A robotics laboratory tests flight control and cooperation between air and ground vehicles. It needs an autonomous helicopter and a wheeled, self-driving carrier that takes it to the take-off spot. The helicopter stands on the carrier's deck and must leave it with nobody releasing anything.

Sessions take place on a dry field without mains, with four flights in each. The laboratory changes sensors and computers from project to project, so its own staff must be able to move and add units with hand tools. Its flight computers use PC/104 cards (90 x 96 mm), and its chargers give 24 V at 15 A.

A safety pilot must be able to take the controls from the computer at any moment, and to stop the engine by a separate radio path. The carrier must stop by radio and by hand. Only trained staff come near either machine.

The maker is a small prototype workshop. It can spread no moulds or dies over this volume, and it does not lay up fibre composites.

| Need | Target or limit |
|---|---|
| Volume | 2 pairs a year |
| Flight payload | 3 kg |
| Take-off mass with fuel and payload | 25 kg at most |
| Flight time | 15 min at least |
| Carrier supply | 24 V, 700 W rated |
| Carrier electronics, standing by | 3 h at least |
| Driving | 0.4 m/s at least; turns on the spot |
| Ground | paving and short grass, ramps of 1 in 12, 40 mm clearance |
| Deck height, for work standing up | 700 to 900 mm |
| Parked size, for doors and van | 2,000 x 1,100 x 1,600 mm at most |
| Pair, ready to fly | 160 kg at most |

## Design

**Getting 3 kg into the air**

I start with the energy. I expect about 21 kg at take-off, so the rotor must lift 205 N. The parked width of 1,100 mm doesn't limit the rotor if the blades fold, so I take a large one: 730 mm blades on bolts 77 mm from the mast give 1,614 mm and a disc of 2.05 m². The ideal hover power is 205 × √(205 / (2 × 1.2 × 2.05)) = 1.3 kW, and blade drag and losses bring it to about 1.9 kW.

An electric drive would draw some 2.7 kW, or 2.7 kWh over four flights of 15 minutes. The carrier's own batteries hold 1.0 kWh, and there is no mains, so I choose petrol. A 50 cm³ two-stroke twin gives 3.4 kW and starts by hand.

At 10,240 rpm the engine gives 3.2 N m. One gear stage, 10 teeth to 64, brings the rotor to 1,600 rpm and the mast to 20 N m. The pinion is steel and the wheel is acetal, which is light and runs dry. Its teeth carry 20 / 0.048 = 420 N over a width of 14 mm. I estimate 36 MPa at full power, to be tested warm. The centrifugal clutch passes about 7 N m with clean linings, and the roller freewheel is rated at 28.5 N m. The 10 mm mast of 42CrMo4 sees about 160 MPa of shear at its cross holes.

Each blade weighs about 0.23 kg at a mean radius of 0.48 m, so it pulls 0.23 × 0.48 × 168² = 3.1 kN. Without a composite shop, I rout the blades from laminated maple. Wood would split round a single bolt, so two aluminium plates are bonded and screwed to the root. The bond carries 3,100 / 4,180 mm² = 0.74 MPa. The grips are 7075-T6, with a thrust bearing inside each. One M6 bolt per blade is also the folding hinge, and a foam holder on the boom keeps the folded blades apart.

Three servos move the swashplate, and a flybar damps the rotor. At 12 degrees the blades twist back with about 0.3 N m each. Through the 19 mm pitch arms and the mixing levers that leaves some 16 N on the swashplate. One servo at its rated 1.2 N m gives 67 N on an 18 mm horn.

**The tail**

The tail rotor must hold 20 N m at 1.02 m, or 20 N. It turns at 7,470 rpm, driven by a torque tube inside the 22 mm boom. The number of supports follows from the tube's critical speed. With one support in the middle it is about 5,200 rpm, below running speed. With two it is about 10,800 rpm, so two bearings ride in the boom on O-rings. A servo at the boom's root works the tail pitch through a pushrod and a bellcrank.

**Avionics as landing gear**

I could hang the electronics under ordinary skids, but that raises the whole aircraft. Instead a long aluminium frame holds them and is what the helicopter stands on: 3 mm side plates, 320 mm apart over the outside. The airframe sits on it through four rubber mounts, so the engine's shake reaches the inertial unit softened. In flight about 11 kg hangs from the mounts, 27 N each on average. The bays are open at the sides. The larger units are screwed in and the small ones taped, so the laboratory can move them.

The airframe is two pairs of laser-cut 3 mm plates on milled blocks. Dowels locate the bearing blocks, because the gears need their 55.5 mm centres whatever play the screws have.

**Turning 140 kg on the spot**

A steered axle can't turn on the spot, and castors dig into grass, so I steer by skidding. With four wheels at ±381 mm and a track of 705 mm, all 1,390 N scrubs sideways. At a friction of 0.7 each side needs 0.7 × 1,390 × 381 / 705 × 0.14 = 74 N m. A middle pair carries a third of the weight and doesn't scrub, which brings it down to 49 N m.

Each side has a 24 V, 300 W worm gearmotor of 14.6 N m, with a spring brake. A chain from 13 to 57 teeth makes that 64 N m, or 62 after losses. Two more chains join the three axles. A bigger wheel sprocket would give more torque, but the chain round this one already hangs within 49 mm of the ground. A ramp adds 8 N m a side. Turning on one then takes 57 N m, or 62 on grass, which uses the motor's short-time reserve; I put that at 115 N m.

The axles have no suspension. If the carrier rocks on its middle pair, a wheel takes 695 N. With a full side skid added, the 20 mm C45 axle sees about 200 MPa where its keyway starts. Normalised C45 yields at about 305 MPa, so it doesn't stay bent. Its fatigue life at the keyway's notch isn't shown, and has to be worked out before release.

A welded frame would need a jig for two a year and couldn't be rearranged. I use T-slot aluminium profile, sawn and tapped, with brackets on nuts that slide. The axle housings slide in the same slots to tension the chains. Shelves and deck are routed plywood. The deck rests on four posts: 250 N at mid-span gives 250 × 980 / 4 / 23,040 mm³ = 2.7 MPa. A patch aerial sees the sky through it, which metal would prevent. The helicopter stands loose on a glued rubber mat; a 1 in 12 ramp asks for a friction of only 0.08.

**Supplies and stopping**

Two 12 V, 42 Ah lead batteries sit low on the chassis. A fuse on the pole, a breaker and a contactor feed the motor controller. The contactor's coil and the brakes hang on one loop through the radio stop, the red switch and two relays that the computer must hold closed, so any break stops the carrier.

The helicopter has three separate packs, for avionics, servos and engine stop. A switch board hands the servos to the pilot on his own signal. The stop receiver earths the magneto. Leads run along the frames with slack across the rubber mounts.

**Building and reaching things**

The chassis comes first, then panel, batteries, axles and motors; then the loaded shelves, posts and deck. On the aircraft, mast, engine and tail go onto the far frames one by one, and the near frames close over them. Tank, head and exhaust follow, and blades last. The mat covers the four deck screws, so the carrier's electronics are reached from the open sides.

**Check against the brief**

- Volume: met. No piece made here needs a mould or die.
- PC/104 cards: met, by the flight computer's stack, which is drawn for cards of 96 x 90 mm.
- 24 V, 15 A chargers: met. The inlet is rated at 15 A. A blade fuse should carry three quarters of its rating for long, so the inlet's is 15 / 0.75 = 20 A; one of 15 A would leave no margin in a long charge.
- Moving units: to be tested. A new place needs two drilled holes, and the upper floor's screws go in from below, where room is short.
- Payload 3 kg: to be tested. I estimate 245 N of lift at full pitch against 205 N needed. The rear bay lies over a 250 x 190 mm opening in the floor, so whatever stands there needs a plate to bridge it, which isn't in the model yet. A payload at its middle would move the balance 3 × 215 / 20.9 = 31 mm aft, and shifting the 1.15 kg avionics pack 300 mm forward would take back only 17 mm. So the payload has the closed floor by the mast, and the 0.48 kg inertial unit stands 115 mm to the side. That leaves a room of 125 x 160 mm, 70 mm high, which is loaded from behind. Its middle is 27 mm behind the mast, and moves the balance only 3 × 27 / 20.9 = 4 mm. But the room is 1.4 litres, which 3 kg fit only at 2.1 kg per litre, and the avionics pack has 1.45. Of a payload like that, 2 kg go in there and 1 kg on a plate in the rear bay. Together they move the balance (2 × 27 + 1 × 215) / 20.9 = 13 mm aft, and the test must show that the controls can trim that.
- Take-off mass: met, about 20.9 kg by estimate.
- Flight time: to be tested. 0.7 litres is 0.51 kg; 2.3 kW at 0.6 kg/kWh gives 22 minutes.
- Four flights a session: to be tested. The avionics pack gives 4 Ah / 3 A = 80 minutes, but the 3 Ah servo pack depends on how hard the servos work.
- Supply: met. Both motors at full rating would take 2 × 300 + 95 + 26 for contactor and brakes = 721 W, before the converter's losses. So the controller is set to hold each motor's lasting draw to (700 - 115 - 26) / 2 = 279 W.
- Standby: met. Half the charge, 504 Wh, over about 115 W with losses gives 4.4 h.
- Speed: met, 30 rpm × 0.88 m = 0.44 m/s.
- Turning: to be tested. Flat paving takes 49 N m a side, and rolling resistance on grass adds about 0.05 × 695 × 0.14 = 5 N m. Against these 54 N m the 13-tooth motor sprocket gives 62, or 58 at 279 W; one of 15 teeth would give 54, or only 50 at 279 W. Where the middle pair hangs free it takes 74 N m, out of the reserve.
- Clearance: to be checked with the chain guards. Without them it is 49 mm less a few millimetres that the tyres give, and a guard under the chain must fit into what is left above 40. Ramps: met when driven straight, which takes 8 + 5 = 13 N m a side on grass, of the lasting 58; turning on one takes 57 of the lasting 58 N m on paving, and needs the reserve on grass.
- Deck height: met, 790 mm.
- Parked size: met. It is 960 mm wide and 1,378 mm high, and 1,656 mm long with the tail blades hanging (1,739 mm if they stand out).
- Mass: met by estimate, about 142 kg.
- Pilot takeover, engine stop and carrier stops: provided, to be tested before the first flight.

One hazard can't stay as it is. The chains run unguarded, and training doesn't keep fingers out, so guarding is missed. Each side needs a guard that leaves the 40 mm clearance. I still have to work out how it passes the wheel hubs and the motor, and how it follows the axle housings when they slide to tension the chains; the model doesn't have it.

The rotor has no brake, for which servos and swashplate leave hardly any room on the mast, and runs on at chest height. A label on each side of the avionics frame and the instructions tell everyone to keep out of the blades' reach until they stand still. That doesn't remove the hazard. It stays open until the buyer says whether warnings are enough, or the mast must be rearranged for a brake.

Two weak spots stay open. Oil on the clutch lining could cut it to 3.8 N m, little above the engine's 3.2, so the clutch needs a shield against oil or heavier shoes. The electronics are open to rain. The brief speaks of a dry field, and I have to ask the buyer whether they need covers for a shower.

The chain guards, the rear bay's plate, the axles' fatigue sum, the clutch and the buyer's answer on the rotor hold up the release.

design.py (build123d, millimetres) builds the pieces and their assembly, and ends with product, the parts list, where each made piece names the folder of its shop programs. Part 1 of 5:

FILE: design.py
"""Autonomous petrol helicopter, blades folded, on its six-wheeled carrier. The nose points to -x, the mast stands at x = 0."""
import math
from collections import defaultdict
from contextlib import contextmanager
from functools import cache, partial

from build123d import *


X, Y, Z = Vector(1, 0, 0), Vector(0, 1, 0), Vector(0, 0, 1)
SIDES = (-1, 1)
CUT = Mode.SUBTRACT

# Standard parts
PITCH = {2: 0.4, 2.5: 0.45, 3: 0.5, 4: 0.7, 5: 0.8, 6: 1, 8: 1.25, 16: 2}  # ISO metric coarse
CLEAR = {2.5: 2.9, 3: 3.4, 4: 4.5, 5: 5.5, 6: 6.6, 8: 9}  # clearance holes
CAP_HEAD = {2.5: (4.5, 2), 3: (5.5, 2.5), 4: (7, 3), 5: (8.5, 4), 6: (10, 5), 8: (13, 6)}  # ISO 4762: head, key
BUTTON_HEAD = {3: (5.7, 2), 4: (7.6, 2.5), 6: (10.5, 4)}  # ISO 7380: head, key
HEXAGON = {3: (5.5, 2.4, 4), 4: (7, 3.2, 5), 5: (8, 4.7, 6.2), 6: (10, 5.2, 7), 8: (13, 6.8, 9.2), 16: (24, 14.8, 19.6)}  # flats, nut, lock nut
WASHER = {3: (3.2, 7, 0.5), 5: (5.3, 10, 1), 6: (6.4, 12, 1.6), 16: (17, 30, 3)}  # ISO 7089
BEARING = {"MR128": (8, 12, 3.5, 9.6), 625: (5, 16, 5, 8.4), 684: (4, 9, 4, 5.6), 685: (5, 11, 5, 6.9), 688: (8, 16, 5, 10.6), 6900: (10, 22, 6, 13.8), 6805: (25, 37, 7, 28.8), 6004: (20, 42, 12, 27)}  # bore, outside, width, inner ring
PRESS, TIGHT, PLAY, LEAD = 0.04, 0.08, 0.04, 0.4  # interference in metal and in plastic, running clearance, lead-in chamfer
SEAT_FIT, DOWEL_FIT = 0.008, 0.02  # bores for outer rings and for dowels are so much under size
DOWEL, SHAFT_FLAT = (3, 8), (2, 5)  # ISO 2338; a flat for a set screw on a shaft of 5: height over the axis, length
PRESSURE_ANGLE = math.radians(20)

# Carrier frame: T-slot profiles 40 and 30, slot 8, cores tapped M8
PROFILE, RAIL, SLOT, CORE, CORE_THREAD, HEAD_BORE = 40, 30, 8.2, 6.8, 22, 14
CHAMBER = {PROFILE: [(10.2, 15.5), (10.2, 12), (5.4, 7.2)], RAIL: [(8.3, 12.9), (8.3, 10.1), (4.2, 6)]}  # half the room behind the lips
LIP = {size: size / 2 - corners[0][1] for size, corners in CHAMBER.items()}
HEAD_SEAT = {PROFILE: 7, RAIL: 5.8}  # from a profile's middle to its sunk screw heads
POST_X, POST_Y, POST_FOOT = 490, 380, 438
LONG_RAIL_Z, CROSS_RAIL_Z = (458, 622), (504, 668)
RAIL_Y, RAIL_Z, TIE_X = 225, 193, (-425, 0, 425)
BAY_X, BAY_Y = POST_X - PROFILE / 2, POST_Y - PROFILE / 2
RAIL_FOOT, RAIL_TOP = RAIL_Z - RAIL / 2, RAIL_Z + RAIL / 2
SHELF_Z = [z - PROFILE / 2 for z in CROSS_RAIL_Z]
PLY, MAT, DECK, DECK_Z = 12, 3, (1140, 960), 790
POST_TOP = DECK_Z - MAT - PLY
SHELF, SHELF_SCREW_Y = (1020, 716), 300
CABLE_HOLES, GROMMET = ((-40, -170), (-20, 40)), 40  # in the lower and the upper shelf
SMALL_GUSSET, LARGE_GUSSET, GUSSET_WALL = (36, 22), (64, 44), 4  # leg, hole

# Wheels and axles; z runs outward from the middle of the rail
TYRE, TYRE_WIDTH, RIM, BEAD, TREADS, WHEEL_Z = 280, 85, 172, 152, 44, 127.5
AXLE_Z, AXLE_STEP = TYRE / 2, 381
RIM_DISC, HUB_PILOT, HUB_BOLTS, RIM_BOLTS, VALVE = 3, 36, 62, 104, (55, 50)
AXLE, AXLE_HEAD, AXLE_THREAD, AXLE_END = 20, 26, 138, 166
HOUSING, HOUSING_R, HOUSING_EAR, HOUSING_SCREWS = 30, 26, 13, (-54, -40, 40, 54)  # half length, body, ears, screws
HOUSING_TOP = RAIL_FOOT - AXLE_Z
KEY, KEY_LENGTH, KEY_Z, KEY_FLOOR, KEYWAY = 6, 90, 85, 6.5, 2.8  # DIN 6885 A 6 x 6
SPROCKET_Z, SPROCKET_LENGTH, HUB_Z, HUB_END = (35, 60), 25, 85, 140
HUB_FACE, HUB_FLANGE = WHEEL_Z - RIM_DISC / 2, 12

# Chain drive: ISO 606 06B-1; the chains run unguarded behind the wheels
CHAIN_PITCH, ROLLER, TOOTH_WIDTH = 9.525, 6.35, 5.3
MOTOR_TEETH, WHEEL_TEETH, AXLE_TEETH = 13, 57, 30
MOTOR_CHAIN = (WHEEL_TEETH, MOTOR_TEETH, 80, 203.27, 149)  # teeth, teeth, links, centres, slant
AXLE_CHAIN = (AXLE_TEETH, AXLE_TEETH, 110, AXLE_STEP, 0)
MOTOR_X, MOTOR_Z, _ = Vector(AXLE_STEP, AXLE_Z) + X.rotate(Axis.Z, MOTOR_CHAIN[4]) * MOTOR_CHAIN[3]
MOTOR_PLATE, MOTOR_PLATE_SCREWS, MOTOR_SCREWS, MOTOR_SHAFT = (106, 64, 5), 46, (20, 22), 15
MOTOR_FOOT, MOTOR_OUTLET = MOTOR_Z - RAIL_TOP - MOTOR_PLATE[2], (-165, 0, 70)

# Batteries and electrics of the carrier
TRAY, TRAY_SCREW_X, TRAY_POCKET = (292, 480), 110, 3
BATTERY, BATTERY_Y, POLE_X, POLE = (260, 130, 165), 105, 100, 12
BATTERY_Z = RAIL_TOP + PLY - TRAY_POCKET
STRAP, STRAP_WIDTH, STRAP_BEND, STRAP_LEG, STRAP_FOOT, STRAP_SCREWS = 1.5, 56, 1.5, 172, 200, 188
STRAP_PAD, PAD_SQUEEZE = (50, 320, 6), 2
STRAP_HIGH = BATTERY[2] - TRAY_POCKET + STRAP_PAD[2] - PAD_SQUEEZE
PANEL, PANEL_SCREW_Z = 3, (300, 400)
PANEL_UNITS = {"Motor controller": ((150, 100, 40), 60, (60, 290)), "Contactor": ((60, 45, 50), 20, (-90, 290)), "Breaker": ((70, 45, 36), 25, (-90, 380)), "Converter": ((110, 50, 30), 45, (60, 385)),
               "Fuse box": ((50, 45, 30), 17, (-165, 380)), "Charge inlet": ((44, 40, 34), 14, (165, 385))}  # size, screws, (y, z)
STUDS = {"Contactor": ((-20, 20), 0), "Breaker": ((-25, 25), 0), "Fuse box": ((14,), 10), "Motor controller": ((-64, -48, -32, 32, 48, 64), -42)}  # M6 with nuts, for ring terminals: xs, y
STUD, POLE_D, POLE_COVER, POLE_FUSE = 8, 16, 22, (36, 26, 22)
LOWER_UNITS = {"Computer": ((338, 300, 100), 120, (216, -110)), "Video receiver": ((232, 200, 75), 80, (-230, -50))}  # size, screws, (x, y)
UPPER_UNITS = {"GPS receiver": ((258, 250, 64), 90, (75, -165)), "Radio modem": ((156, 110, 44), 50, (320, -245)), "Correction radio": ((160, 180, 80), 50, (310, 140)),
               "Stop radio": ((150, 170, 85), 50, (-390, -15)), "Network hub": ((240, 150, 42), 80, (-185, 30))}
CARRIER_AERIAL = (100, 320)  # under the deck and clear of the helicopter, it sees the sky through the plywood
GPS_SEAMS, GPS_GROOVES = (-121, 107), range(-89, 70, 31)  # round the yellow case: its two bezels, and between its ribs
BOARD, DRIVE_BOARD, DRIVE_BOARD_HOLES, STACK_AT, STACK_STEP = 1.6, (72, 80), (31, 35), (-23, -262), 40
SWITCH_AT, SWITCH_SLANT, SWITCH_D, CLIP_REACH, CLIP_LIFT = (-POST_X, -RAIL_Y - PROFILE / 2, 348), 38, 16, 20, 12
CLIP_X, SWITCH_NUT = (-5, 7), 2.5

# Avionics frame
PLATE, SKIN, BAR, SKID_Y = 3, 1.5, 12, 157
FLOOR_X, FLOOR_RAIL_Z, CROSS_BAR_Z, CAGE_BAR_Z = (-400, 372), 802, 888, 906
FLOOR_Z, TOP_DECK_Z = FLOOR_RAIL_Z + BAR / 2, CROSS_BAR_Z + BAR / 2
FLOOR_SHEET, PACK_BAR_X = 2, 25  # the floor under the inertial unit, and the cross bar under the avionics pack
CROSS_BAR_X, CROSS_BAR_SCREW_Y = (-445, -205, PACK_BAR_X, 240, 385), 120
SIDE_SCREW_X, FLOOR_SCREW_X = (-380, -265, 163, 212, 350), (-360, -190, 130, 330)
LABEL, LABEL_AT = (80, 55, 0.8), (330, 845)  # warns that the rotor runs on
CAGE_SCREW_X = [-143 + 25 * k for k in range(10)]
CAGE_TOP_SCREW_X = (-118, -68)
RAIL_HOLE_X = [*range(-380, -230, 12), *range(202, 305, 12)]
STRUT_X, STRUT, STRUT_SCREW_Z, ISOLATOR_Y, ISOLATOR = (-172, 72), 12, (1006, 1016), 130, (20, 15, 18)  # diameter, height, studs
STRUT_FOOT = CAGE_BAR_Z + BAR / 2 + ISOLATOR[1]
SKID_TUBE, SKID_TUBE_Y, SKID_TUBE_Z, SKID_TUBE_X = (10, 1), 110, 939, 105
SKID_PATH, SKID_BEND = (305, 35, 24), 90  # straight, bend, straight
SENSOR_BOARD, SENSOR_BOARD_HOLES, SENSOR_BOARD_AT = (100, 70), (45, 30), (-300, -100)
CAMERA_X, CAMERA_Y, CAMERA_Z, CAMERA_TOP = -425, -60, 945, 966
AVIONICS = {"Flight computer": ((96, 90, 76), (-98, -108, FLOOR_Z)), "Inertial unit": ((76, 76, 50), (0, 115, FLOOR_Z)), "Ranger": ((34, 40, 48), (-322, -120, FLOOR_Z)),
            "Regulator": ((28, 36, 46), (-360, -122, FLOOR_Z)), "Charge socket": ((22, 20, 22), (27, -140, FLOOR_Z)), "GPS card": ((80, 32, 52), (-95, -138, TOP_DECK_Z)),
            "Avionics pack": ((115, 150, 46), (0, 0, TOP_DECK_Z)), "Data modem": ((125, 150, 46), (164, -20, TOP_DECK_Z)), "Whip aerial": ((44, 36, 12), (272, -62, TOP_DECK_Z))}  # size, place
AVIONICS_SCREWS = {"Flight computer": 38, "Inertial unit": 28, "Regulator": 8, "GPS card": 28, "Avionics pack": 42, "Data modem": 32}  # two M4 in each floor, so far from the middle
MODEM_TIE_X = 206

# Airframe
UPPER_Y, LOWER_Y, OUTER_Y, BLOCK = 25, 25 + PLATE, 25 + 2 * PLATE, 10
SHARED_BLOCKS, MODULE_BLOCKS, TRAY_BLOCKS = ((-205, 1151), (-125, 1151), (54, 1151)), ((-126, 1223), (-66, 1223)), ((-209, 1111), (-186, 1111))  # (x, z)
GYRO_AT, GYRO_BLOCK, GYRO_SCREWS = (-181, 1178), (30, 10), 9
BOOM, BOOM_Z, BOOM_X, BOOM_PEG_X = (22, 1), 1190, (84, 988), 92
CLAMP_X, CLAMP_HALF, CLAMP_SCREWS, CLAMP_WINDOW = 107, (22, 20), (15, 15), ((-7, 9), (-6, 6))
NOSE_X, NOSE_Z, NOSE_HALF, NOSE_TRAY = -350, 1102, 40, 4
RADIO_BOX, RADIO_SCREWS, RADIO_WALL = (116, 54), ((-344, -262), 35), 2
TANK, TANK_END, TANK_R, TANK_RIBS, TANK_TIE_X, TIE = (146, 72), -178, 18, (-123, -31), (-245, -228), (4, 1)
RADIO_GEAR = {"GPS aerial": (30, 34, 14), "Gyro": (29, 30, 46), "Receiver": (34, 50, 18), "Servo pack": (46, 56, 44), "Stop receiver": (48, 22, 12), "Stop pack": (62, 46, 18), "Hall sensor": (13, 10, 24)}
MODULE, MODULE_AT, MODULE_WALL, MODULE_LEDGE, MODULE_LID = (148, 42, 22), (-82, -LOWER_Y - 21, 1217), 2, 10, 2
MODULE_SCREWS, SWITCH_BOARD, SWITCH_BOARD_HOLES = (70, 14), (124, 36), (57, 13)

# Engine, clutch and main gear
PINION, MAIN_GEAR, GEAR_MODULE, SHIFT, BACKLASH = 10, 64, 1.5, 0.35, 0.1  # 22 MPa in the acetal teeth in a hover, 36 at full power
ENGINE_X, ENGINE_FOOT, ENGINE_TOP, ENGINE_BOLTS = -GEAR_MODULE * (PINION + MAIN_GEAR) / 2, 1022, 1104, (48, 7)
CRANK, CRANK_KEY, CRANK_END, FAN_WASHER = 10, 3, 1131, (6.4, 13, 3)
FAN, FAN_Z, FAN_VANES, VANE, FAN_SPIGOT, FAN_INTAKE = 80, (1114, 1132), 12, (13, 2.5, 1137.5), BEARING[625][1] - PLAY / 2, 66  # vane: length, thickness, top
CLUTCH, CLUTCH_GAP, CLUTCH_Z, CLUTCH_HUB_Z, CLUTCH_RECESS, CLUTCH_SCREWS = 44, 0.15, (1138, 1152), 1150, 33, 11.5
SHOE_SLOT, SHOE_SLOT_Y, SHOE_NECK, SHOE_ROOT = 3.7, 11, 2.6, -10  # the neck is the shoe's spring, and begins at that angle
LINER, BELL_RIM, BELL_PIN, BELL_PIN_Z = 0.8, CLUTCH_Z[0], (2.5, 20), 1157.5
BELL_WEB, PINION_Z, PINION_BLOCK_Z, PINION_BLOCK, PINION_SCREWS = 1153, (1160, 1177), 1179, (25, 10), 8
SHROUD = ((1092, -112, 40, 53), (1116, -107, 36, 53), (1133, -101, 16, 50), (1141, -98, 0, 46))  # z, front, back, half width
SHROUD_POSTS, SHROUD_WALL, SHROUD_R, SHROUD_SEAT, SHROUD_STEP = [(-24, s * 38) for s in SIDES], 2, 22, ENGINE_TOP + 3, -80
HOOD, HOOD_Y = ((-156, 1106), (-103, 1136)), LOWER_Y - 1  # the roof of the duct to the front cylinder, between the frames
AIR_WINDOWS, AIR_WINDOW_Y = ((-120, -97), (-13, 35)), 24  # in the baffle, over each cylinder's fins
MUFFLERS, MUFFLER, MUFFLER_Y, MUFFLER_BOLTS, OUTLET = ((-91, 1064), (5, 1079)), ((-25, 50), 27.5, 46), -64, 14, (41, 32)  # z of the muffler points away from the engine
PIPE, PIPE_BEND, PIPE_PATHS = (12, 1), 25, ((36, 90, 242, -25, 38), (37, 90, 254, -28, 36))  # straight, bend, straight ...
PIPE_DEPTH = 18  # its end, below the cylinder's axis
HANGER_FOOT, HANGER_POST, CLIP = (198, 1013), 65, 0.8
INTAKE_Z, INTAKE_X, CARBURETTOR_X, THROTTLE_SERVO_Z, THROTTLE_SCREWS = 1042, (-8, 81), 105, 1093, ((71, 1082), (71, 1104))
INTAKE, FLANGE, FLANGE_THICK, FLANGE_BOLTS = 13, (21, (-9, 11)), 8, [(s * 15.5, 6) for s in SIDES]  # carburettor flange, holes 31 apart
INSULATOR, CARBURETTOR_HALF, CRANKCASE_PULSE, CARBURETTOR_PULSE = 5, 19, (20, 42, 1062), (-12, 31, 20)  # the mouths of the pulse nipples
MAST, MAST_Z, MAST_BLOCK, MAST_SCREWS, MAST_BLOCK_Z = 10, (1143, 1325), (40, 11), 15, (1155, 1229)  # the blocks' inner faces
HUB_FOOT, GEAR_Z, GEAR_HUB, GEAR_SCREWS, FREEWHEEL, MAGNET_R = 1157, (1161, 1175), 33, 41, (20, 26, 26), 29
SLEEVE_PIN, SLEEVE_PIN_Z, MAGNET, CROWN_WEB = (4, 24), HUB_FOOT + FREEWHEEL[2] + 2.2, (4, 12), 6.5
SLEEVE_TOP = SLEEVE_PIN_Z + 5
CROWN, TAIL_PINION, MITRE = 70, 15, 16  # bevel gears, module 1

# Servos and links
SERVO_HOLES, HORN_Z, HORN, TAIL_HORN = [(x, y) for x in (-34, 14) for y in (-5, 5)], (12, 16), 18, 14  # standard servo, holes 48 x 10
SERVO_WINDOW = ((-30.3, 10.3), (-10.3, 10.3))
SERVO_LUG, SERVO_LUG_HOLE, SERVO_GROMMET, EYELET = (1, 3.5), 4.5, (6.5, 4.5), (3.4, 4.9)  # grommet and eyelet: diameter, height
SIDE_SERVO, ELEVATOR_SERVO, TAIL_SERVO = (-HORN, 1203), (20, 1214), (155, 1156)
BALL, BALL_LIFT, LINK_END, ROD, ARM, PIVOT, BARREL = 5, 5, 11, 2.5, 4, 4, 8.9
GAP, BUSH = 0.1, 5.5  # beside each arm on its shoulder screw; the seat of its dry bush
TALL_BALL_LIFT = 11  # sets a mixer's two links in planes of their own, so that they pass each other
SERVO_LINK, ELEVATOR_LINK, SWASH_LINK, PITCH_LINK, TAIL_LINK = 59, 48, 72, 22.8, 16
ROD_LENGTH, ROD_THREAD = {"Servo rod": 48, "Swash rod": 61, "Short rod": 36}, 9

# Rotor head
SWASH_Z, WASHOUT_Z, HEAD_FOOT, HEAD_BOLT_Z, FLYBAR_Z, SPINDLE_Z = 1270, 1292, 1306, 1318, 1337, 1360
SWASH_TILT, FLYBAR_TILT = 7, 3
SWASH_ARM, SWASH_INNER, SWASH_DROP = 39, 19, 8  # faces that carry balls; the outer ring lies lower
SWASH_BEARING_Z, SWASH_RING, SWASH_LIP, SWASH_SCREWS = (-13, -6), 43, (34.5, 1.5), 44  # lip and retainer: bore, thickness
SWASH_BALL, SWASH_RACE = (12, 18, 10), (22, 7)  # ISO 12240-1 GE12: bore, sphere, width; outside, width
CIRCLIP, SWASH_SHIM = (23.9, 1.2, 1.3), (25.1, 28, 0.5)  # DIN 471 25 x 1.2: groove's floor, thickness, groove's width; the shim keeps it off the seal
CIRCLIP_Z = SWASH_BEARING_Z[0] - SWASH_SHIM[2] - CIRCLIP[1]
WASHOUT, GUIDE_PIN_Y = 24, 8.3
STEM, YOKE, YOKE_Y, DAMPER = (7.5, 11.1), 11, 20, (8, 14, 6)
SEESAW, MIXER = (35, 7, 6), (27.5, 19, 11)  # half sizes; pivot, pitch link, swash link
FLYBAR, FLYBAR_HALF, FLYBAR_THREAD, PADDLE = 4, 235, 41, (200, 90, 50)  # root, span, chord
FLYBAR_ARM, INSERT = (SEESAW[0] + 0.5, SEESAW[0] + 6.5), (5, 8)
GRIP_Y, GRIP_BEARING, GRIP_NECK, GRIP_FORK, BLADE_BOLT, GRIP_END, GRIP_FLAT, PITCH_ARM_SCREWS = 21, 20, 22, 37, 56, 66, 11.5, (9, 16)
SPINDLE_END = GRIP_Y + GRIP_BEARING + 10.5
BLADE, CHORD, BLADE_THICK, BLADE_ROOT, BLADE_NOSE = 730, 60, 0.14, 12, 17
BLADE_BUSH, BLADE_WEIGHT, WEIGHT_AT = (6.1, 10, BLADE_ROOT - 0.2), (4, 360), (8.5 - BLADE_NOSE, 525)
BLADE_CORE, ROOT_PLATE_END, ROOT_SCREWS = BLADE_ROOT - 2 * SKIN, 3 * BLADE_NOSE, [(s * 8, 41) for s in SIDES]
BLADE_SCREW, HEAD_SCREW = (6, 32, 22), (4, 30, 21)  # shanked bolts: thread, length, plain length

# Tail
TAIL_X, TAIL_CASE, TAIL_CASE_X, TAIL_PLATE, TAIL_SCREW_X, TAIL_SCREW_Z, BOOM_PIN_X = 1020, 16, (964, 1004), 6, (970, 992), 12, 980
TAIL_OUTER, TAIL_END = TAIL_CASE + TAIL_PLATE, (TAIL_X + 12, 10)
TAIL_CLAMP_X, TAIL_CLAMP_TOP, TAIL_CLAMP_SCREW, TAIL_SLIT = (952, 962), 21, (957, 16.5), (3.2, 975)  # slit: width, end
COVER_SCREWS = [(TAIL_CASE_X[1] - 5, s * 8) for s in SIDES]
TAIL_SPOTS = [(x, BOOM_Z + s * TAIL_SCREW_Z) for x in TAIL_SCREW_X for s in SIDES]
TAIL_PINION_X, TAIL_BLOCK, TAIL_BLOCK_SCREWS, TORQUE_TUBE, TORQUE_X, STUB_PIN = 43, (10, 18), 5, (7.94, 1), (62, 985), 10  # tube of 5/16 inch
SUPPORT_X, MITRE_SCREW, O_RING, GROOVE, GROOVE_Z = (360, 690), 12.5, (16, 2), (16.5, 2.6), (-2.5, -8)
SLIDER_Y, TAIL_HUB_Y, TAIL_HORN_X, TAIL_GRIP, TAIL_FLAT, TAIL_BOLT, TAIL_ROOT = 35, 61, 11, 17, 7.5, 44, 8
TAIL_YOKE_Y, HUB_PIN, SLIDER_SHIM = TAIL_HUB_Y - TAIL_LINK, (2, 12), (8.1, 9.5, 1)
RING_LUG, RING_HALF = 10, BEARING["MR128"][2] + SLIDER_SHIM[2] / 2  # the sleeve, 19 long, is pushed 15 off its axis, and slides up to a friction of 0.6
TAIL_BLADE, TAIL_CHORD, TAIL_NOSE, TAIL_BEARING, TAIL_FORK = 105, 31, 9, 14, 32
TAIL_THICK = (0.14, 0.07)  # of the chord, at the root and at the tip
TAIL_BUSH, TAIL_THRUST = (4.1, 6, TAIL_ROOT - 0.2), TAIL_BEARING + 2 * BEARING[685][2]
BELLCRANK_X, BELLCRANK_Z, PUSHROD_Z, PUSHROD = TAIL_SCREW_X[1], 1165, 1170, (5, 815)
BELLCRANK_PIVOT = 20  # length of the shoulder
BRACKET_FOOT, BRACKET_Y = BELLCRANK_Z - ARM - GAP + BELLCRANK_PIVOT, SLIDER_Y + 4
SADDLE_X, SADDLE, SADDLE_Y, SADDLE_SCREW_Y, SADDLE_TOP, FIN = 752, 10, 19, 14.5, 13, 2
BRACE, BRACE_EYE = (8, 1), (5, 22)  # eye: thickness, length
BRACE_RUN = Vector(SADDLE_X - STRUT_X[1], OUTER_Y - SADDLE_Y, PUSHROD_Z - STRUT_SCREW_Z[0])
BRACE_YAW = math.degrees(math.asin(BRACE_RUN.Y / BRACE_RUN.length))
POD, PODS = 22, {"Video transmitter": (88, 80), "Compass": (322, 120)}  # along the brace: start, length
HOLDER_X, HOLDER, HOLDER_SLOT_Z = 630, 15, 1276


def row(way, first, count=1, pitch=X):
    return [(Vector(first) + pitch * k, way) for k in range(count)]


# Sockets of the bought units and plugs on the boards, in their own coordinates
SOCKET = (7, 6)
SOCKETS = {
    "Motor controller": row(Z, (-16, -42, 40), 3, X * 16),
    "Fuse box": row(Z, (-14, -12, 30), 2, X * 14),
    "Charge inlet": row(Z, (-10, -10, 34), 2, X * 20),
    "Contactor": row(-Y, (0, -22.5, 40)),
    "Converter": row(Z, (-36, 0, 30), 4, X * 24),
    "Computer": row(-X, (-169, -90, 50), 7, Y * 36) + row(-X, (-169, -126, 50)),
    "Video receiver": row(-X, (-116, -80, 40), 2, Y * 24),
    "GPS receiver": row(-X, (-153, -105, 16), 3, Vector(0, 22, 16)) + row(Y, (84, 125, 20)),
    "Radio modem": row(-X, (-78, 0, 13)),
    "Correction radio": row(-X, (-80, 0, 40)),
    "Stop radio": row(X, (75, -68, 30), 3, Z * 18),
    "Network hub": row(-Y, (-40, -75, 21), 2, X * 32) + row(-Y, (56, -75, 21), 2, X * 32),
    "Drive board": row(Z, (-17, 33, BOARD), 3, X * 17) + row(Z, (-14, -34, BOARD), 2, X * 26),
    "Flight computer": row(Y, (-36, 43, 38), 7, X * 12),
    "Inertial unit": row(-X, (-38, -20, 38)),
    "Ranger": row(Y, (0, 20, 10)),
    "Regulator": row(Y, (-8, 18, 14), 3, Vector(8, 0, 12)),
    "Charge socket": row(Y, (0, 10, 11)),
    "GPS card": row(Y, (-3, 16, 20)) + row(-X, (-40, -10, 24)),
    "Avionics pack": row(-X, (-57.5, 40, 23), 2, Y * 20),
    "Data modem": row(-X, (-62.5, -58, 24)) + row(X, (62.5, -20, 24)),
    "GPS aerial": row(X, (15, 0, 7)),
    "Gyro": row(X, (14.5, 0, 24)),
    "Receiver": row(X, (17, -14, 9), 3, Y * 14),
    "Servo pack": row(X, (23, -8, 27), 2, Z * 10),
    "Stop receiver": row(X, (24, -5, 6), 2, Y * 10) + row(Y, (14, 11, 6)),
    "Stop pack": row(X, (31, -12, 9)) + row(-Y, (17, -23, 9)),
    "Hall sensor": row(Y, (0, 5, 7)),
    "Sensor board": row(Z, (-33, 29, BOARD), 4, X * 22) + row(Z, (-44, 0, BOARD), 2, X * 88),
    "Switch board": row(Z, (-44, 11, BOARD), 9, X * 11) + row(Z, (-44, -7, BOARD)),
}


# Features that the pieces share. Each works in the BuildPart or BuildSketch that calls it.

def facing(spot, way, x=None):
    """The place at spot whose z axis points along way."""
    return Plane(spot, x or (Y if abs(way.X) > 0.5 else X), way).location


def block(xs, ys, zs, r=0, along=None, mode=Mode.ADD):
    """A block between limits (one number: so far to both sides), with all edges, or those along one axis, rounded."""
    spans = [s if isinstance(s, tuple) else (-s, s) for s in (xs, ys, zs)]
    with BuildPart(mode=Mode.PRIVATE) as lump:
        Box(*(abs(b - a) for a, b in spans))
        if r:
            fillet(lump.edges().filter_by(along) if along else lump.edges(), r)
    add(Pos(*((a + b) / 2 for a, b in spans)) * lump.part, mode=mode)


def boss(d, length, way, *spots, mode=Mode.ADD):
    with Locations(*[facing(spot, way) for spot in spots]):
        Cylinder(d / 2, length, align=(Align.CENTER, Align.CENTER, Align.MIN), mode=mode)


def drill(d, depth, way, *spots):
    boss(d, depth, way, *spots, mode=CUT)


def seat(d, depth, way, *spots):
    """A bore with a lead-in."""
    drill(d, depth, way, *spots)
    with Locations(*[facing(spot, way) for spot in spots]):
        Cone(d / 2 + LEAD, d / 2, LEAD, align=(Align.CENTER, Align.CENTER, Align.MIN), mode=CUT)


def bearing_seat(number, way, *spots):
    """A bore of fit N7 for a ball bearing's outer ring."""
    _, outside, width, _ = BEARING[number]
    seat(outside - SEAT_FIT, width, way, *spots)


def tap(d, depth, way, *spots):
    """A blind thread, drilled three pitches deeper."""
    drill(d, depth, way, *spots)
    drill(d - PITCH[d], depth + 3 * PITCH[d], way, *spots)


def shaft_flat(way, z):
    """A flat for a set screw, between shoulders that keep the gear from sliding off."""
    high, length = SHAFT_FLAT
    with Locations(facing(way * high + Z * z, way, Z)):
        Box(length, 4 * high, high, align=(Align.CENTER, Align.CENTER, Align.MIN), mode=CUT)


def outline(corners, r=0, mode=Mode.ADD):
    """A polygon with rounded corners."""
    area = sum(a[0] * b[1] - a[1] * b[0] for a, b in zip(corners, [*corners[1:], corners[0]]))
    face = Face(Wire.make_polygon(corners if area > 0 else corners[::-1]))
    add(face.fillet_2d(r, face.vertices()) if r else face, mode=mode)


def window(xs, ys, r=0, mode=CUT):
    outline([(xs[0], ys[0]), (xs[1], ys[0]), (xs[1], ys[1]), (xs[0], ys[1])], r, mode)


def circles(d, *spots, mode=CUT):
    with Locations(*spots):
        Circle(d / 2, mode=mode)


def both_sides(half):
    """The corners of a symmetric outline, from those of its right half."""
    return [*half, *[(-x, y) for x, y in reversed(half)]]


def grid(x, y, *rest):
    return [(i * x, j * y, *rest) for i in SIDES for j in SIDES]


def polar(r, degrees, *rest):
    return (r * math.cos(math.radians(degrees)), r * math.sin(math.radians(degrees)), *rest)


def ring_of(count, d, z, first=0):
    return [polar(d / 2, first + 360 * k / count, z) for k in range(count)]


def turned(*profile, r=0, mode=Mode.ADD):
    """Revolves corners (diameter, z) about z."""
    with BuildSketch(Plane.XZ, mode=Mode.PRIVATE) as half:
        outline([(d / 2, z) for d, z in profile], r)
    revolve(half.sketch, Axis.Z, mode=mode)


def hexagon(flats, z0, z1, mode=Mode.ADD):
    with BuildSketch(Plane.XY.offset(z0), mode=Mode.PRIVATE) as flat:
        RegularPolygon(flats / 2, 6, major_radius=False)
    extrude(flat.sketch, z1 - z0, mode=mode)


def half_tooth(teeth, radius, shift, backlash):
    """Half the angle that an involute tooth of module 1 spans at that radius, in degrees."""
    slope = math.acos(min(1, teeth / 2 * math.cos(PRESSURE_ANGLE) / radius))
    thickness = math.pi / 2 + 2 * shift * math.tan(PRESSURE_ANGLE) - backlash
    return math.degrees(thickness / teeth + math.tan(PRESSURE_ANGLE) - PRESSURE_ANGLE - math.tan(slope) + slope)


# Standard parts

@cache
def make_ring(bore, outside, length):
    with BuildPart() as ring:
        turned((bore, 0), (outside, 0), (outside, length), (bore, length))
    return ring.part


def shank(d, length):
    return (d, 0), (d, 0.12 * d - length), (0.76 * d, -length), (0, -length)


@cache
def make_cap_screw(d, length):
    head, key = CAP_HEAD[d]
    with BuildPart() as screw:
        turned((0, d), (head - 0.2 * d, d), (head, 0.9 * d), (head, 0), *shank(d, length))
        hexagon(key, 0.45 * d, d, CUT)
    return screw.part


@cache
def make_button_screw(d, length):
    head, key = BUTTON_HEAD[d]
    with BuildPart() as screw:
        turned((0, 0.55 * d), (0.45 * head, 0.55 * d), (0.85 * head, 0.3 * d), (head, 0), *shank(d, length))
        hexagon(key, 0.22 * d, d, CUT)
    return screw.part


@cache
def make_bolt(d, length):
    with BuildPart() as bolt:
        turned((0, 0), *shank(d, length))
        hexagon(HEXAGON[d][0], 0, 0.66 * d)
    return bolt.part


@cache
def make_set_screw(d, length):
    with BuildPart() as screw:
        turned((0, 0), *shank(d, length))
        hexagon(d / 2, -0.4 * length, 0, CUT)
    return screw.part


@cache
def make_stud(d, length):
    with BuildPart() as stud:
        turned((0, 0), *shank(d, length))
    return stud.part


@cache
def make_nut(d, locking=False):
    flats, plain, high = HEXAGON[d]
    with BuildPart() as nut:
        hexagon(flats, 0, plain)
        if locking:
            turned((0, plain), (0.94 * flats, plain), (0.8 * flats, high), (0, high))
        Hole(d / 2)
    return nut.part


@cache
def make_spring_pin(d, length):
    with BuildPart() as pin:
        turned((0.6 * d, 0), (0.8 * d, 0), (d, LEAD), (d, length - LEAD), (0.8 * d, length), (0.6 * d, length))
        block(0.06 * d, (0, d), (0, length), mode=CUT)
    return pin.part


@cache
def make_dowel(d, length):
    with BuildPart() as pin:
        boss(d, length, Z, (0, 0, 0))
        chamfer(pin.edges().filter_by(GeomType.CIRCLE), 0.1 * d)
    return pin.part


def make_inner_ring(number):
    bore, _, width, land = BEARING[number]
    return make_ring(bore, land, width)


def make_outer_ring(number):
    _, outside, width, land = BEARING[number]
    return make_ring(land + 0.1, outside, width)


@cache
def make_standoff(length):
    with BuildPart() as standoff:
        hexagon(5.5, 0, length)
        turned((0, 0), *shank(3, 6))
        drill(3, 5.5, -Z, (0, 0, length))
    return standoff.part


def bare_board(size, holes):
    with BuildPart() as board:
        with BuildSketch():
            RectangleRounded(*size, 3)
            circles(3.2, *holes)
        extrude(amount=BOARD)
    return board.part


def instrument(size, r, screws=0):
    """The case of a bought unit, standing on z = 0, with two M4 threads so far from the middle of its floor."""
    block(size[0] / 2, size[1] / 2, (0, size[2]), r)
    if screws:
        drill(4, 10, Z, (-screws, 0, 0), (screws, 0, 0))


def sockets(name):
    """The round, keyed sockets of a bought unit."""
    d, high = SOCKET
    for spot, way in SOCKETS[name]:
        with Locations(facing(spot + way * (high / 2 - 1), way)):
            Cylinder(d / 2, high + 2)
            Box(d / 2 + 0.8, 1.5, high + 2, align=(Align.MIN, Align.CENTER, Align.CENTER))


def studs(name):
    """The power terminals of a unit on the panel."""
    xs, y = STUDS[name]
    boss(STUD, STUD, Z, *[(x, y, PANEL_UNITS[name][0][2]) for x in xs])


def stub_aerial(size):  # at the back of a radio
    boss(11, 14, Y, (0, size[1] / 2, 20))
    boss(8, 80, Y, (0, size[1] / 2, 20))


# Carrier: frame

@cache
def profile_section(size):
    with BuildSketch() as section:
        RectangleRounded(size, size, size / 10)
        with PolarLocations(0, 4):
            outline(both_sides([(SLOT / 2, size), (SLOT / 2, size / 2 - LIP[size]), *CHAMBER[size]]), mode=CUT)
        Circle(CORE / 2, mode=CUT)
        if size == PROFILE:
            with GridLocations(30, 30, 2, 2):
                Rectangle(5, 5, mode=CUT)
    return section.sketch


def profile(size, z0, z1, tapped, bolts=()):
    """A length of profile along z, tapped at the ends named, and bored for sunk M8 screws at (z, side that the head is on)."""
    with BuildPart() as bar:
        extrude(Pos(0, 0, z0) * profile_section(size), z1 - z0)
        for z in tapped:
            drill(8, CORE_THREAD, Z if z == z0 else -Z, (0, 0, z))
        for z, side in bolts:
            drill(HEAD_BORE, size / 2 - HEAD_SEAT[size], -side, Z * z + side * size / 2)
            drill(CLEAR[8], size, -side, Z * z + side * size / 2)
    return bar.part


@cache
def make_left_post():
    return profile(PROFILE, POST_FOOT, POST_TOP, [POST_TOP], [*[(z, -X) for z in LONG_RAIL_Z], *[(z, -Y) for z in CROSS_RAIL_Z]])


@cache
def make_right_post():
    return mirror(make_left_post(), Plane.YZ)


@cache
def make_long_rail():
    return profile(PROFILE, -BAY_X, BAY_X, [-BAY_X, BAY_X])


@cache
def make_upper_cross_rail():
    return profile(PROFILE, -BAY_Y, BAY_Y, [-BAY_Y, BAY_Y])


@cache
def make_lower_cross_rail():
    return profile(PROFILE, -BAY_Y, BAY_Y, [-BAY_Y, BAY_Y], [(s * RAIL_Y, Y) for s in SIDES])


@cache
def make_leg():
    return profile(PROFILE, RAIL_FOOT, SHELF_Z[0], [SHELF_Z[0]], [(RAIL_Z, X)])


@cache
def make_chassis_rail():
    return profile(RAIL, -BAY_X, BAY_X, [-BAY_X, BAY_X], [(x, X) for x in TIE_X])


@cache
def make_chassis_tie():  # takes the twist that each overhung wheel puts on the rail
    end = RAIL_Y - RAIL / 2
    return profile(RAIL, -end, end, [-end, end])


@cache
def make_hammer_nut():
    with BuildPart() as nut:
        with BuildSketch(Plane.YZ):
            outline(both_sides([(3.9, 1.6), (3.9, 0), (8, 0), (8, -2.4), (6.2, -4.2)]))
        extrude(amount=3.9, both=True)
        Hole(3)
    return nut.part


@cache
def make_gusset(leg, hole):
    with BuildPart() as gusset:
        with BuildSketch():
            outline([(0, 0), (leg, 0), (leg, GUSSET_WALL), (GUSSET_WALL, leg), (0, leg)])
        extrude(amount=14, both=True)
        block((GUSSET_WALL, leg), (GUSSET_WALL, leg), 11, mode=CUT)
        drill(CLEAR[6], GUSSET_WALL, X, (0, hole, 0))
        drill(CLEAR[6], GUSSET_WALL, Y, (hole, 0, 0))
    return gusset.part


def unit_screws(units):
    return [(x + s * apart, y) for _, apart, (x, y) in units.values() for s in SIDES]


@cache
def make_lower_shelf():
    with BuildPart() as shelf:
        with BuildSketch():
            Rectangle(*SHELF)
            with Locations(*grid(POST_X + 8, RAIL_Y)):
                RectangleRounded(PROFILE + 20, PROFILE + 4, 5, mode=CUT)  # the legs pass here
            circles(CLEAR[6], *grid(POST_X, SHELF_SCREW_Y))
            circles(CLEAR[4], *unit_screws(LOWER_UNITS))
            with Locations(STACK_AT):
                circles(CLEAR[3], *grid(*DRIVE_BOARD_HOLES))
            circles(GROMMET, CABLE_HOLES[0])
        extrude(amount=PLY)
    return shelf.part


@cache
def make_upper_shelf():
    with BuildPart() as shelf:
        with BuildSketch():
            Rectangle(*SHELF)
            circles(CLEAR[6], *grid(POST_X, SHELF_SCREW_Y))
            circles(CLEAR[4], *unit_screws(UPPER_UNITS))
            circles(GROMMET, CABLE_HOLES[1])
        extrude(amount=PLY)
    return shelf.part


@cache
def make_grommet():
    d = GROMMET
    with BuildPart() as grommet:
        turned((d - 4, -PLY - 2), (d - 1, -PLY - 2), (d + 1.6, -PLY), (d, -PLY), (d, 0), (d + 8, 0), (d + 6, 2), (d - 4, 2))
    return grommet.part


@cache
def make_deck():
    with BuildPart() as deck:
        block(DECK[0] / 2, DECK[1] / 2, (0, PLY))
        with Locations(*grid(POST_X, POST_Y, PLY)):
            CounterSinkHole(CLEAR[8] / 2, 8.96, counter_sink_angle=90)  # ISO 10642 M8
    return deck.part


@cache
def make_deck_screw():
    with BuildPart() as screw:
        turned((0, 0), (17.92, 0), (8, -4.96), *shank(8, 30)[1:])
        hexagon(5, -3.5, 0, CUT)
    return screw.part


@cache
def make_deck_mat():
    with BuildPart() as mat:
        block(DECK[0] / 2, DECK[1] / 2, (0, MAT))
    return mat.part


# Carrier: wheels and drive

@cache
def make_axle_housing():
    ear = HOUSING_TOP - HOUSING_EAR
    with BuildPart() as housing:
        with BuildSketch() as section:
            Circle(HOUSING_R)
            outline(both_sides([(HOUSING_R, 0), (HOUSING_R, ear), (HOUSING_SCREWS[-1] + 8, ear), (HOUSING_SCREWS[-1] + 8, HOUSING_TOP)]))
            fillet([v for v in section.vertices() if abs(v.Y - ear) + abs(abs(v.X) - HOUSING_R) < 0.1], 8.2)
        extrude(amount=HOUSING, both=True)
        Hole(18)
        for s in SIDES:
            bearing_seat(6004, Z * -s, (0, 0, s * HOUSING))
        drill(CLEAR[6], HOUSING_EAR, Y, *[(x, ear, 0) for x in HOUSING_SCREWS])
    return housing.part


@cache
def make_axle():
    slip = AXLE - PLAY
    with BuildPart() as axle:
        turned((0, -HOUSING - 6), (AXLE_HEAD, -HOUSING - 6), (AXLE_HEAD, -HOUSING), (AXLE, -HOUSING), (AXLE, HOUSING), (slip, HOUSING + 1), (slip, AXLE_THREAD - 1),
               (slip - 2, AXLE_THREAD), (16, AXLE_THREAD), (16, AXLE_END - 1.5), (13, AXLE_END), (0, AXLE_END))
        add(make_key(), mode=CUT)
    return axle.part


@cache
def make_key():
    with BuildPart(mode=Mode.PRIVATE) as key:
        with BuildSketch(Plane.XZ.offset(-KEY_FLOOR)):
            with Locations((0, KEY_Z)):
                SlotOverall(KEY_LENGTH, KEY, rotation=90)
        extrude(amount=-KEY)
    return key.part


def make_bearing_spacer():
    return make_ring(AXLE + 0.2, AXLE_HEAD, 2 * (HOUSING - BEARING[6004][2]))


def make_axle_ring():
    return make_ring(AXLE + 0.2, AXLE_HEAD, SPROCKET_Z[0] - HOUSING)


def keyed_bore(d, z0, z1, key=KEY):
    drill(d, z1 - z0, Z, (0, 0, z0))
    block(key / 2, (0, d / 2 + KEYWAY), (z0, z1), mode=CUT)


@cache
def make_front_spacer():  # stands in for the front axle's second sprocket
    with BuildPart() as spacer:
        boss(32, SPROCKET_LENGTH, Z, (0, 0, 0))
        keyed_bore(AXLE, 0, SPROCKET_LENGTH)
    return spacer.part


@cache
def make_wheel_hub():
    back = HUB_FACE - HUB_FLANGE
    with BuildPart() as hub:
        turned((0, HUB_Z), (40, HUB_Z), (40, back), (80, back), (80, HUB_FACE), (HUB_PILOT - 0.1, HUB_FACE), (HUB_PILOT - 0.1, HUB_END - 1), (HUB_PILOT - 2.1, HUB_END), (0, HUB_END))
        seat(AXLE, 1, Z, (0, 0, HUB_Z))
        keyed_bore(AXLE, HUB_Z, HUB_END)
        drill(8, HUB_FLANGE, Z, *ring_of(4, HUB_BOLTS, back, 45))
    return hub.part


@cache
def make_rim():
    wall = RIM_DISC / 2
    half = [(HUB_PILOT, wall), (130, wall), (142, 9), (BEAD - 3, 27), (BEAD + 6, 32.5), (RIM - 3, 33.5), (RIM, 32), (RIM, 30), (BEAD + 6, 30), (BEAD, 26), (BEAD, 18), (144, 7)]
    with BuildPart() as rim:
        turned(*half, (132, 0), *[(d, -z) for d, z in reversed(half)])
        with BuildSketch():
            with PolarLocations(RIM_BOLTS / 2, 4):
                RegularPolygon(6.5, 6, major_radius=False)  # the bolts that join its halves
        extrude(amount=7, both=True)
        drill(8, 10, Z, polar(*VALVE, -5))
        drill(CLEAR[8], 10, Z, *ring_of(4, HUB_BOLTS, -5, 45))
    return rim.part


@cache
def make_valve():
    with BuildPart() as valve:
        boss(8, 18, Z, polar(*VALVE, -RIM_DISC / 2))
        boss(7, 18, -Y, Vector(polar(*VALVE, 14)) + Y * 2)
    return valve.part


@cache
def make_tyre():
    r, w = TYRE / 2, TYRE_WIDTH / 2
    with BuildPart() as tyre:
        with BuildSketch(Plane.XZ):
            with BuildLine():
                Polyline((BEAD / 2, 0), (BEAD / 2, 26), (BEAD / 2 + 3, 30), (RIM / 2, 30))
                ThreePointArc((RIM / 2, 30), (110, w), (r - 7, 33))
                ThreePointArc((r - 7, 33), (r - 2, 22), (r, 10))
                Line((r, 10), (r, 0))
                mirror(about=Plane.XZ)
            make_face()
            with Locations((r, -15), (r, 15)):
                Rectangle(10, 4, mode=CUT)
        revolve(axis=Axis.Z)
        for z, turn in ((-31, 0), (0, 0.5), (31, 0)):  # three rows of tread blocks
            with Locations(*[Rot(0, 0, 360 * (k + turn) / TREADS) * Pos(r, 0, z) for k in range(TREADS)]):
                Box(22 if z else 8, 7, 30, mode=CUT)
    return tyre.part


def pitch_radius(teeth):
    return CHAIN_PITCH / 2 / math.sin(math.pi / teeth)


@cache
def make_sprocket(teeth, bore, key, hub):
    r, gap = pitch_radius(teeth), ROLLER / 2 + 0.05
    with BuildPart() as sprocket:
        with BuildSketch(mode=Mode.PRIVATE) as notch:
            with BuildLine():
                ThreePointArc(polar(gap, 115), (-gap, 0), polar(gap, -115))
                Polyline(polar(gap, -115), (2.4, -4.7), (2.4, 4.7), polar(gap, 115))
            make_face()
        with BuildSketch():
            Circle(r + 2)
            with PolarLocations(r, teeth, 90):
                add(notch.sketch, mode=CUT)
        extrude(amount=TOOTH_WIDTH)
        boss(hub, SPROCKET_LENGTH, Z, (0, 0, 0))
        keyed_bore(bore, 0, SPROCKET_LENGTH, key)
        if teeth == MOTOR_TEETH:
            drill(6, hub, X, (0, 0, 17))
    return sprocket.part


def chain_pins(first, second, links, centres, slant):
    """Where the pins lie, clockwise from the first sprocket, which stands at the origin with a tooth gap toward +y."""
    r1, r2 = pitch_radius(first), pitch_radius(second)
    lean = math.degrees(math.asin((r1 - r2) / centres))
    run, wrap = centres * math.cos(math.radians(lean)) / CHAIN_PITCH, second * (0.5 - lean / 180)
    pins = []
    for k in range(links):
        s = k + (slant - lean) * first / 360 % 1
        if s < run:
            pin = Vector(polar(r1, 90 - lean)) + Vector(polar(s * CHAIN_PITCH, -lean))
        elif s < run + wrap:
            pin = X * centres + Vector(polar(r2, 90 - lean - (s - run) * 360 / second))
        elif s < 2 * run + wrap:
            pin = X * centres + Vector(polar(r2, lean - 90)) - Vector(polar((s - run - wrap) * CHAIN_PITCH, lean))
        else:
            pin = Vector(polar(r1, lean - 90 - (s - 2 * run - wrap) * 360 / first))
        pins.append(pin.rotate(Axis.Z, slant))
    return pins


@cache
def make_chain(first, second, links, centres, slant):
    r1, r2 = pitch_radius(first), pitch_radius(second)
    top = 90 - math.degrees(math.asin((r1 - r2) / centres))
    with BuildPart() as chain:
        with BuildSketch(*[Plane.XY.offset(z).rotated((0, 0, slant)) for z in (-5.4, 2.9)]):  # the plates as two bands
            for edge, mode in ((4.1, Mode.ADD), (-4.1, CUT)):
                a, b = ([x + Vector(polar(r + edge, turn)) for turn in (top, far, -top)] for x, r, far in ((X * 0, r1, 180), (X * centres, r2, 0)))
                with BuildLine():
                    ThreePointArc(*a)
                    Line(a[2], b[2])
                    ThreePointArc(*b[::-1])
                    Line(b[0], a[0])
                make_face(mode=mode)
        extrude(amount=2.5)
        with Locations(*chain_pins(first, second, links, centres, slant)):
            Cylinder(ROLLER / 2, 5.8)
    return chain.part


@cache
def make_gearmotor():
    with BuildPart() as motor:
        block((-38, 27), 30, (-MOTOR_FOOT, 46), 4, Axis.Y)
        boss(46, 70, Y, (0, -35, 0))  # bearing covers
        boss(50, 30, -X, (-14, 0, 36))
        boss(60, 8, -X, (-40, 0, 36))
        boss(57, 112, -X, (-44, 0, 36))  # motor
        boss(54, 27, -X, (-156, 0, 36))  # brake and encoder
        boss(59, 6, -X, (-152, 0, 36), (-177, 0, 36))  # rims of the end shield and the cap
        boss(18, 14, -Z, MOTOR_OUTLET)
        drill(MOTOR_SHAFT + 0.1, 70, Y, (0, -35, 0))
        drill(40.2, 20.2, Y, (0, -10.1, 0))
        drill(6, 13, Z, *grid(*MOTOR_SCREWS, -MOTOR_FOOT))
    return motor.part


@cache
def make_gearmotor_output():
    end = SPROCKET_Z[1] + TOOTH_WIDTH
    with BuildPart() as output:
        boss(MOTOR_SHAFT, end + 36, Z, (0, 0, -34))
        Cylinder(20, 20)  # worm wheel
        block(2.5, (0, MOTOR_SHAFT / 2 + 2), (end - SPROCKET_LENGTH, end))  # its key
    return output.part


@cache
def make_motor_plate():
    with BuildPart() as plate:
        with BuildSketch():
            RectangleRounded(*MOTOR_PLATE[:2], 4)
            circles(CLEAR[6], *grid(*MOTOR_SCREWS), *[(s * MOTOR_PLATE_SCREWS, 0) for s in SIDES])
        extrude(amount=MOTOR_PLATE[2])
    return plate.part


# Carrier: supply and electronics

@cache
def make_battery_tray():
    with BuildPart() as tray:
        with BuildSketch():
            Rectangle(*TRAY)
            circles(CLEAR[6], *grid(TRAY_SCREW_X, RAIL_Y), *[(0, s * STRAP_SCREWS) for s in SIDES])
        extrude(amount=PLY)
        with BuildSketch(Plane.XY.offset(PLY)):
            with Locations((0, -BATTERY_Y), (0, BATTERY_Y)):
                RectangleRounded(BATTERY[0] + 0.6, BATTERY[1] + 0.6, 6.3)
        extrude(amount=-TRAY_POCKET, mode=CUT)
    return tray.part


@cache
def make_battery():
    length, width, high = BATTERY
    with BuildPart() as battery:
        block(length / 2, width / 2, (0, high), 6, Axis.Z)
        block(length / 2 + 2, width / 2 + 0.8, (118, high), 6, Axis.Z)  # lid
        fillet(battery.edges().group_by(Axis.Z)[-1], 3)
        boss(POLE_D, POLE, Z, (-POLE_X, 0, high), (POLE_X, 0, high))
    return battery.part


@cache
def make_pole_cover():
    with BuildPart() as cover:
        turned((POLE_D - 0.4, 0), (POLE_COVER, 0), (POLE_COVER, POLE + 1), (POLE_COVER - 4, POLE + 3), (0, POLE + 3), (0, POLE), (POLE_D - 0.4, POLE))
        drill(7.4, POLE_COVER, X, (0, 0, 8))
    return cover.part


def make_battery_fuse():  # guards the lead to the breaker
    length, width, high = POLE_FUSE
    with BuildPart() as fuse:
        block((-width / 2, length), width / 2, (0, high), 3, Axis.Z)
        drill(POLE_D, POLE, Z, (0, 0, 0))
    return fuse.part


@cache
def make_battery_strap():
    leg, low, top = STRAP_LEG + STRAP / 2, STRAP / 2, STRAP_HIGH + STRAP / 2
    with BuildPart() as strap:
        with BuildSketch(Plane.YZ):
            with BuildLine():
                FilletPolyline(*both_sides([(STRAP_FOOT, low), (leg, low), (leg, top)]), radius=STRAP_BEND + STRAP / 2)
            trace(line_width=STRAP)
        extrude(amount=STRAP_WIDTH / 2, both=True)
        drill(CLEAR[6], STRAP, Z, *[(0, s * STRAP_SCREWS, 0) for s in SIDES])
    return strap.part


def make_strap_pad():
    with BuildPart() as pad:
        block(STRAP_PAD[0] / 2, STRAP_PAD[1] / 2, (0, STRAP_PAD[2]))
    return pad.part

@cache
def make_power_panel():
    with BuildPart() as panel:
        with BuildSketch():
            outline(both_sides([(RAIL_Y - 22, 220), (RAIL_Y - 22, 280), (RAIL_Y + 18, 280), (RAIL_Y + 18, 425)]), 4)
            circles(CLEAR[6], *[(s * RAIL_Y, z) for s in SIDES for z in PANEL_SCREW_Z])
            circles(CLEAR[4], *unit_screws(PANEL_UNITS))
        extrude(amount=PANEL)
    return panel.part


def make_motor_controller():
    size, apart, _ = PANEL_UNITS["Motor controller"]
    with BuildPart() as unit:
        instrument(size, 0, apart)
        with Locations((0, 18, size[2])), GridLocations(12, 0, 11, 1):
            Box(7, size[1], 24, mode=CUT)  # cooling fins
        sockets("Motor controller")
        studs("Motor controller")
    return unit.part


def make_contactor():
    size, apart, _ = PANEL_UNITS["Contactor"]
    with BuildPart() as unit:
        instrument(size, 3, apart)
        sockets("Contactor")
        studs("Contactor")
    return unit.part


def make_breaker():
    size, apart, _ = PANEL_UNITS["Breaker"]
    with BuildPart() as unit:
        instrument(size, 3, apart)
        studs("Breaker")
        block(3, 14, (size[2], size[2] + 10))  # lever
    return unit.part


def make_fuse_box():
    size, apart, _ = PANEL_UNITS["Fuse box"]
    with BuildPart() as unit:
        instrument(size, 3, apart)
        block((-20, 4), (-2, 18), (size[2], size[2] + 6), 2, Axis.Z)  # lid over the two blade fuses
        sockets("Fuse box")
        studs("Fuse box")
    return unit.part


def make_charge_inlet():
    size, apart, _ = PANEL_UNITS["Charge inlet"]
    with BuildPart() as unit:
        instrument(size, 3, apart)
        drill(19, 18, Y, (0, -size[1] / 2, size[2] / 2))  # the charger's plug goes in from below
        sockets("Charge inlet")
    return unit.part


def make_converter():
    size, apart, _ = PANEL_UNITS["Converter"]
    with BuildPart() as unit:
        instrument(size, 2, apart)
        sockets("Converter")
    return unit.part


def make_computer():
    size, apart, _ = LOWER_UNITS["Computer"]
    with BuildPart() as unit:
        instrument(size, 3, apart)
        boss(10, 1.5, -Y, *[(s * 98, -size[1] / 2, 36) for s in SIDES])  # cover screws
        boss(5, 1.5, -Y, *[(s * x, -size[1] / 2, 8) for s in SIDES for x in (85, 113)])
        with Locations((size[0] / 2, 0, size[2] / 2)), GridLocations(0, 14, 1, 12):
            Box(4, 5, 60, mode=CUT)  # vents
        sockets("Computer")
    return unit.part


def make_video_receiver():
    size, apart, _ = LOWER_UNITS["Video receiver"]
    with BuildPart() as unit:
        instrument(size, 3, apart)
        stub_aerial(size)
        sockets("Video receiver")
    return unit.part


def make_gps_receiver():
    size, apart, _ = UPPER_UNITS["GPS receiver"]
    with BuildPart() as unit:
        instrument(size, 7, apart)
        for xs, deep in ((GPS_SEAMS, 2), (GPS_GROOVES, 1)):
            with BuildSketch(*[Plane.YZ.offset(x) for x in xs]):
                with Locations((0, size[2] / 2)):
                    Rectangle(size[1] + 2, size[2] + 2)
                    RectangleRounded(size[1] - 2 * deep, size[2] - 2 * deep, 7 - deep, mode=CUT)
            extrude(amount=3, mode=CUT)
        boss(14, 24, X, *[spot for spot, _ in SOCKETS["GPS receiver"][:3]])
        sockets("GPS receiver")
    return unit.part


def make_radio_modem():
    size, apart, _ = UPPER_UNITS["Radio modem"]
    end, high = size[0] / 2, size[2]
    with BuildPart() as unit:
        instrument(size, 6, apart)
        with BuildSketch(Plane.XZ):
            outline([(-end - 1, high - 18), (-end + 45, high + 1), (-end - 1, high + 1)])
        extrude(amount=size[1], both=True, mode=CUT)
        stub_aerial(size)
        sockets("Radio modem")
    return unit.part


def make_correction_radio():
    size, apart, _ = UPPER_UNITS["Correction radio"]
    with BuildPart() as unit:
        instrument(size, 5, apart)
        stub_aerial(size)
        sockets("Correction radio")
    return unit.part


def make_stop_radio():
    size, apart, _ = UPPER_UNITS["Stop radio"]
    with BuildPart() as unit:
        instrument(size, 12, apart)
        boss(12, 8, -Y, *[(x, -size[1] / 2, 46) for x in (-20, 28)])  # knobs
        stub_aerial(size)
        sockets("Stop radio")
    return unit.part


def make_network_hub():
    size, apart, _ = UPPER_UNITS["Network hub"]
    with BuildPart() as unit:
        instrument(size, 5, apart)
        sockets("Network hub")
    return unit.part


@cache
def make_drive_board():  # one a side: a brake output and a relay in the stop loop
    return bare_board(DRIVE_BOARD, grid(*DRIVE_BOARD_HOLES))


@cache
def make_stack_pillar():
    with BuildPart() as pillar:
        hexagon(5.5, 0, STACK_STEP)
        Hole(1.5)
    return pillar.part


def make_stop_switch():
    with BuildPart() as switch:
        turned((0, -15), (8, -15), (SWITCH_D, -11), (SWITCH_D, 5), (20, 5), (20, 28), (14, 28), (14, 32), (24, 32), (24, 37), (16, 41), (0, 41))
    return switch.part


def make_switch_nut():
    with BuildPart() as nut:
        hexagon(19, 0, SWITCH_NUT)
        Hole(SWITCH_D / 2)
    return nut.part


def make_switch_clip():
    eye = SWITCH_D / 2 + 3
    with BuildPart() as clip:
        with BuildSketch(Plane.YZ.offset(CLIP_X[0])) as side:
            outline([(-8, 0), (CLIP_REACH + eye, 0), (CLIP_REACH + eye, CLIP_LIFT), (CLIP_REACH - eye, CLIP_LIFT), (CLIP_REACH - eye, GUSSET_WALL), (-8, GUSSET_WALL)])
            fillet(side.vertices().sort_by_distance((CLIP_REACH - eye, GUSSET_WALL))[0], 2.7)
            circles(2 * eye, (CLIP_REACH, CLIP_LIFT), mode=Mode.ADD)
            circles(SWITCH_D + 0.2, (CLIP_REACH, CLIP_LIFT))
        extrude(amount=CLIP_X[1] - CLIP_X[0])
        Hole(CLEAR[6] / 2)
    return clip.part


# Helicopter: avionics frame

def bent_tube(d, wall, path, radius):
    """A tube from the origin along +x; path alternates straights and bends toward +y."""
    with BuildPart() as tube:
        with BuildLine() as middle:
            run = Line((0, 0), (path[0], 0))
            for angle, straight in zip(path[1::2], path[2::2]):
                bend = JernArc(run @ 1, run % 1, radius, angle)
                run = Line(bend @ 1, bend @ 1 + (bend % 1) * straight)
        with BuildSketch(Plane.YZ):
            Circle(d / 2)
            Circle(d / 2 - wall, mode=CUT)
        sweep(path=middle.wire())
    return tube.part


def spacer(width, high, half, d, *spots):
    """A bar across the frames, along y, tapped in both ends at spots (x, z)."""
    block(width / 2, half, high / 2)
    for s in SIDES:
        tap(d, 11, Y * -s, *[(x, s * half, z) for x, z in spots or [(0, 0)]])


@cache
def make_skid_side():
    top = TOP_DECK_Z + 5
    with BuildPart() as side:
        with BuildSketch():
            outline([(-420, DECK_Z), (381, DECK_Z), (381, 838), (412, 872), (402, top), (-466, top), (-490, 876)], 8)
            outline([(-424, 870), (-384, 847), (-377, 813), (-233, 813), (-214, 870)], 4, CUT)
            outline([(-150, 872), (-150, 812), (76, 812), (76, 872)], 4, CUT)
            outline([(100, 868), (100, 816), (144, 816), (128, 868)], 4, CUT)
            outline([(146, 868), (158, 822), (236, 822), (276, 868)], 4, CUT)
            circles(5, *[(x, CROSS_BAR_Z - 2) for x in RAIL_HOLE_X if all(abs(x - bar) > 9 for bar in CROSS_BAR_X)])
            circles(CLEAR[4], *[(x, FLOOR_RAIL_Z) for x in (*SIDE_SCREW_X, *CAGE_SCREW_X)], *[(x, CROSS_BAR_Z) for x in CROSS_BAR_X])
            circles(3, *[(x, CROSS_BAR_Z) for x in CAGE_TOP_SCREW_X])
        extrude(amount=PLATE)
    return side.part


@cache
def make_rotor_label():
    with BuildPart() as label:
        block(LABEL[0] / 2, LABEL[1] / 2, (0, LABEL[2]))
    return label.part


@cache
def make_cage_plate():
    with BuildPart() as plate:
        with BuildSketch():
            outline([(-168, DECK_Z), (100, DECK_Z), (90, 958), (-182, 958), (-182, 890), (-168, 870)], 4)
            window((-150, 76), (812, 881), 4)
            window((-152, 58), (899, 950), 4)
            circles(CLEAR[4], *[(x, FLOOR_RAIL_Z) for x in CAGE_SCREW_X], *[(x, CAGE_BAR_Z) for x in STRUT_X], (PACK_BAR_X, CROSS_BAR_Z))
            circles(CLEAR[3], *[(x, CROSS_BAR_Z) for x in CAGE_TOP_SCREW_X])
        extrude(amount=PLATE)
    return plate.part


@cache
def make_floor_rail():
    with BuildPart() as rail:
        block(FLOOR_X, BAR / 2, BAR / 2)
        drill(4, BAR, Y, *[(x, -BAR / 2, 0) for x in (*SIDE_SCREW_X, *CAGE_SCREW_X)])
        drill(3, BAR, Z, *[(x, 0, -BAR / 2) for x in FLOOR_SCREW_X])
    return rail.part


@cache
def make_cross_bar():
    with BuildPart() as bar:
        spacer(BAR, BAR, SKID_Y, 4)
        drill(3, BAR, Z, *[(0, s * CROSS_BAR_SCREW_Y, -BAR / 2) for s in SIDES])
    return bar.part


@cache
def make_cage_bar():
    with BuildPart() as bar:
        spacer(ISOLATOR[0], BAR, SKID_Y + PLATE, 4)
        drill(6, BAR, Z, *[(0, s * ISOLATOR_Y, -BAR / 2) for s in SIDES])
    return bar.part


def avionics_screws(level, *names):
    return [spot for name in names or AVIONICS_SCREWS if AVIONICS[name][1][2] == level for spot in pair(AVIONICS[name][1], AVIONICS_SCREWS[name])]
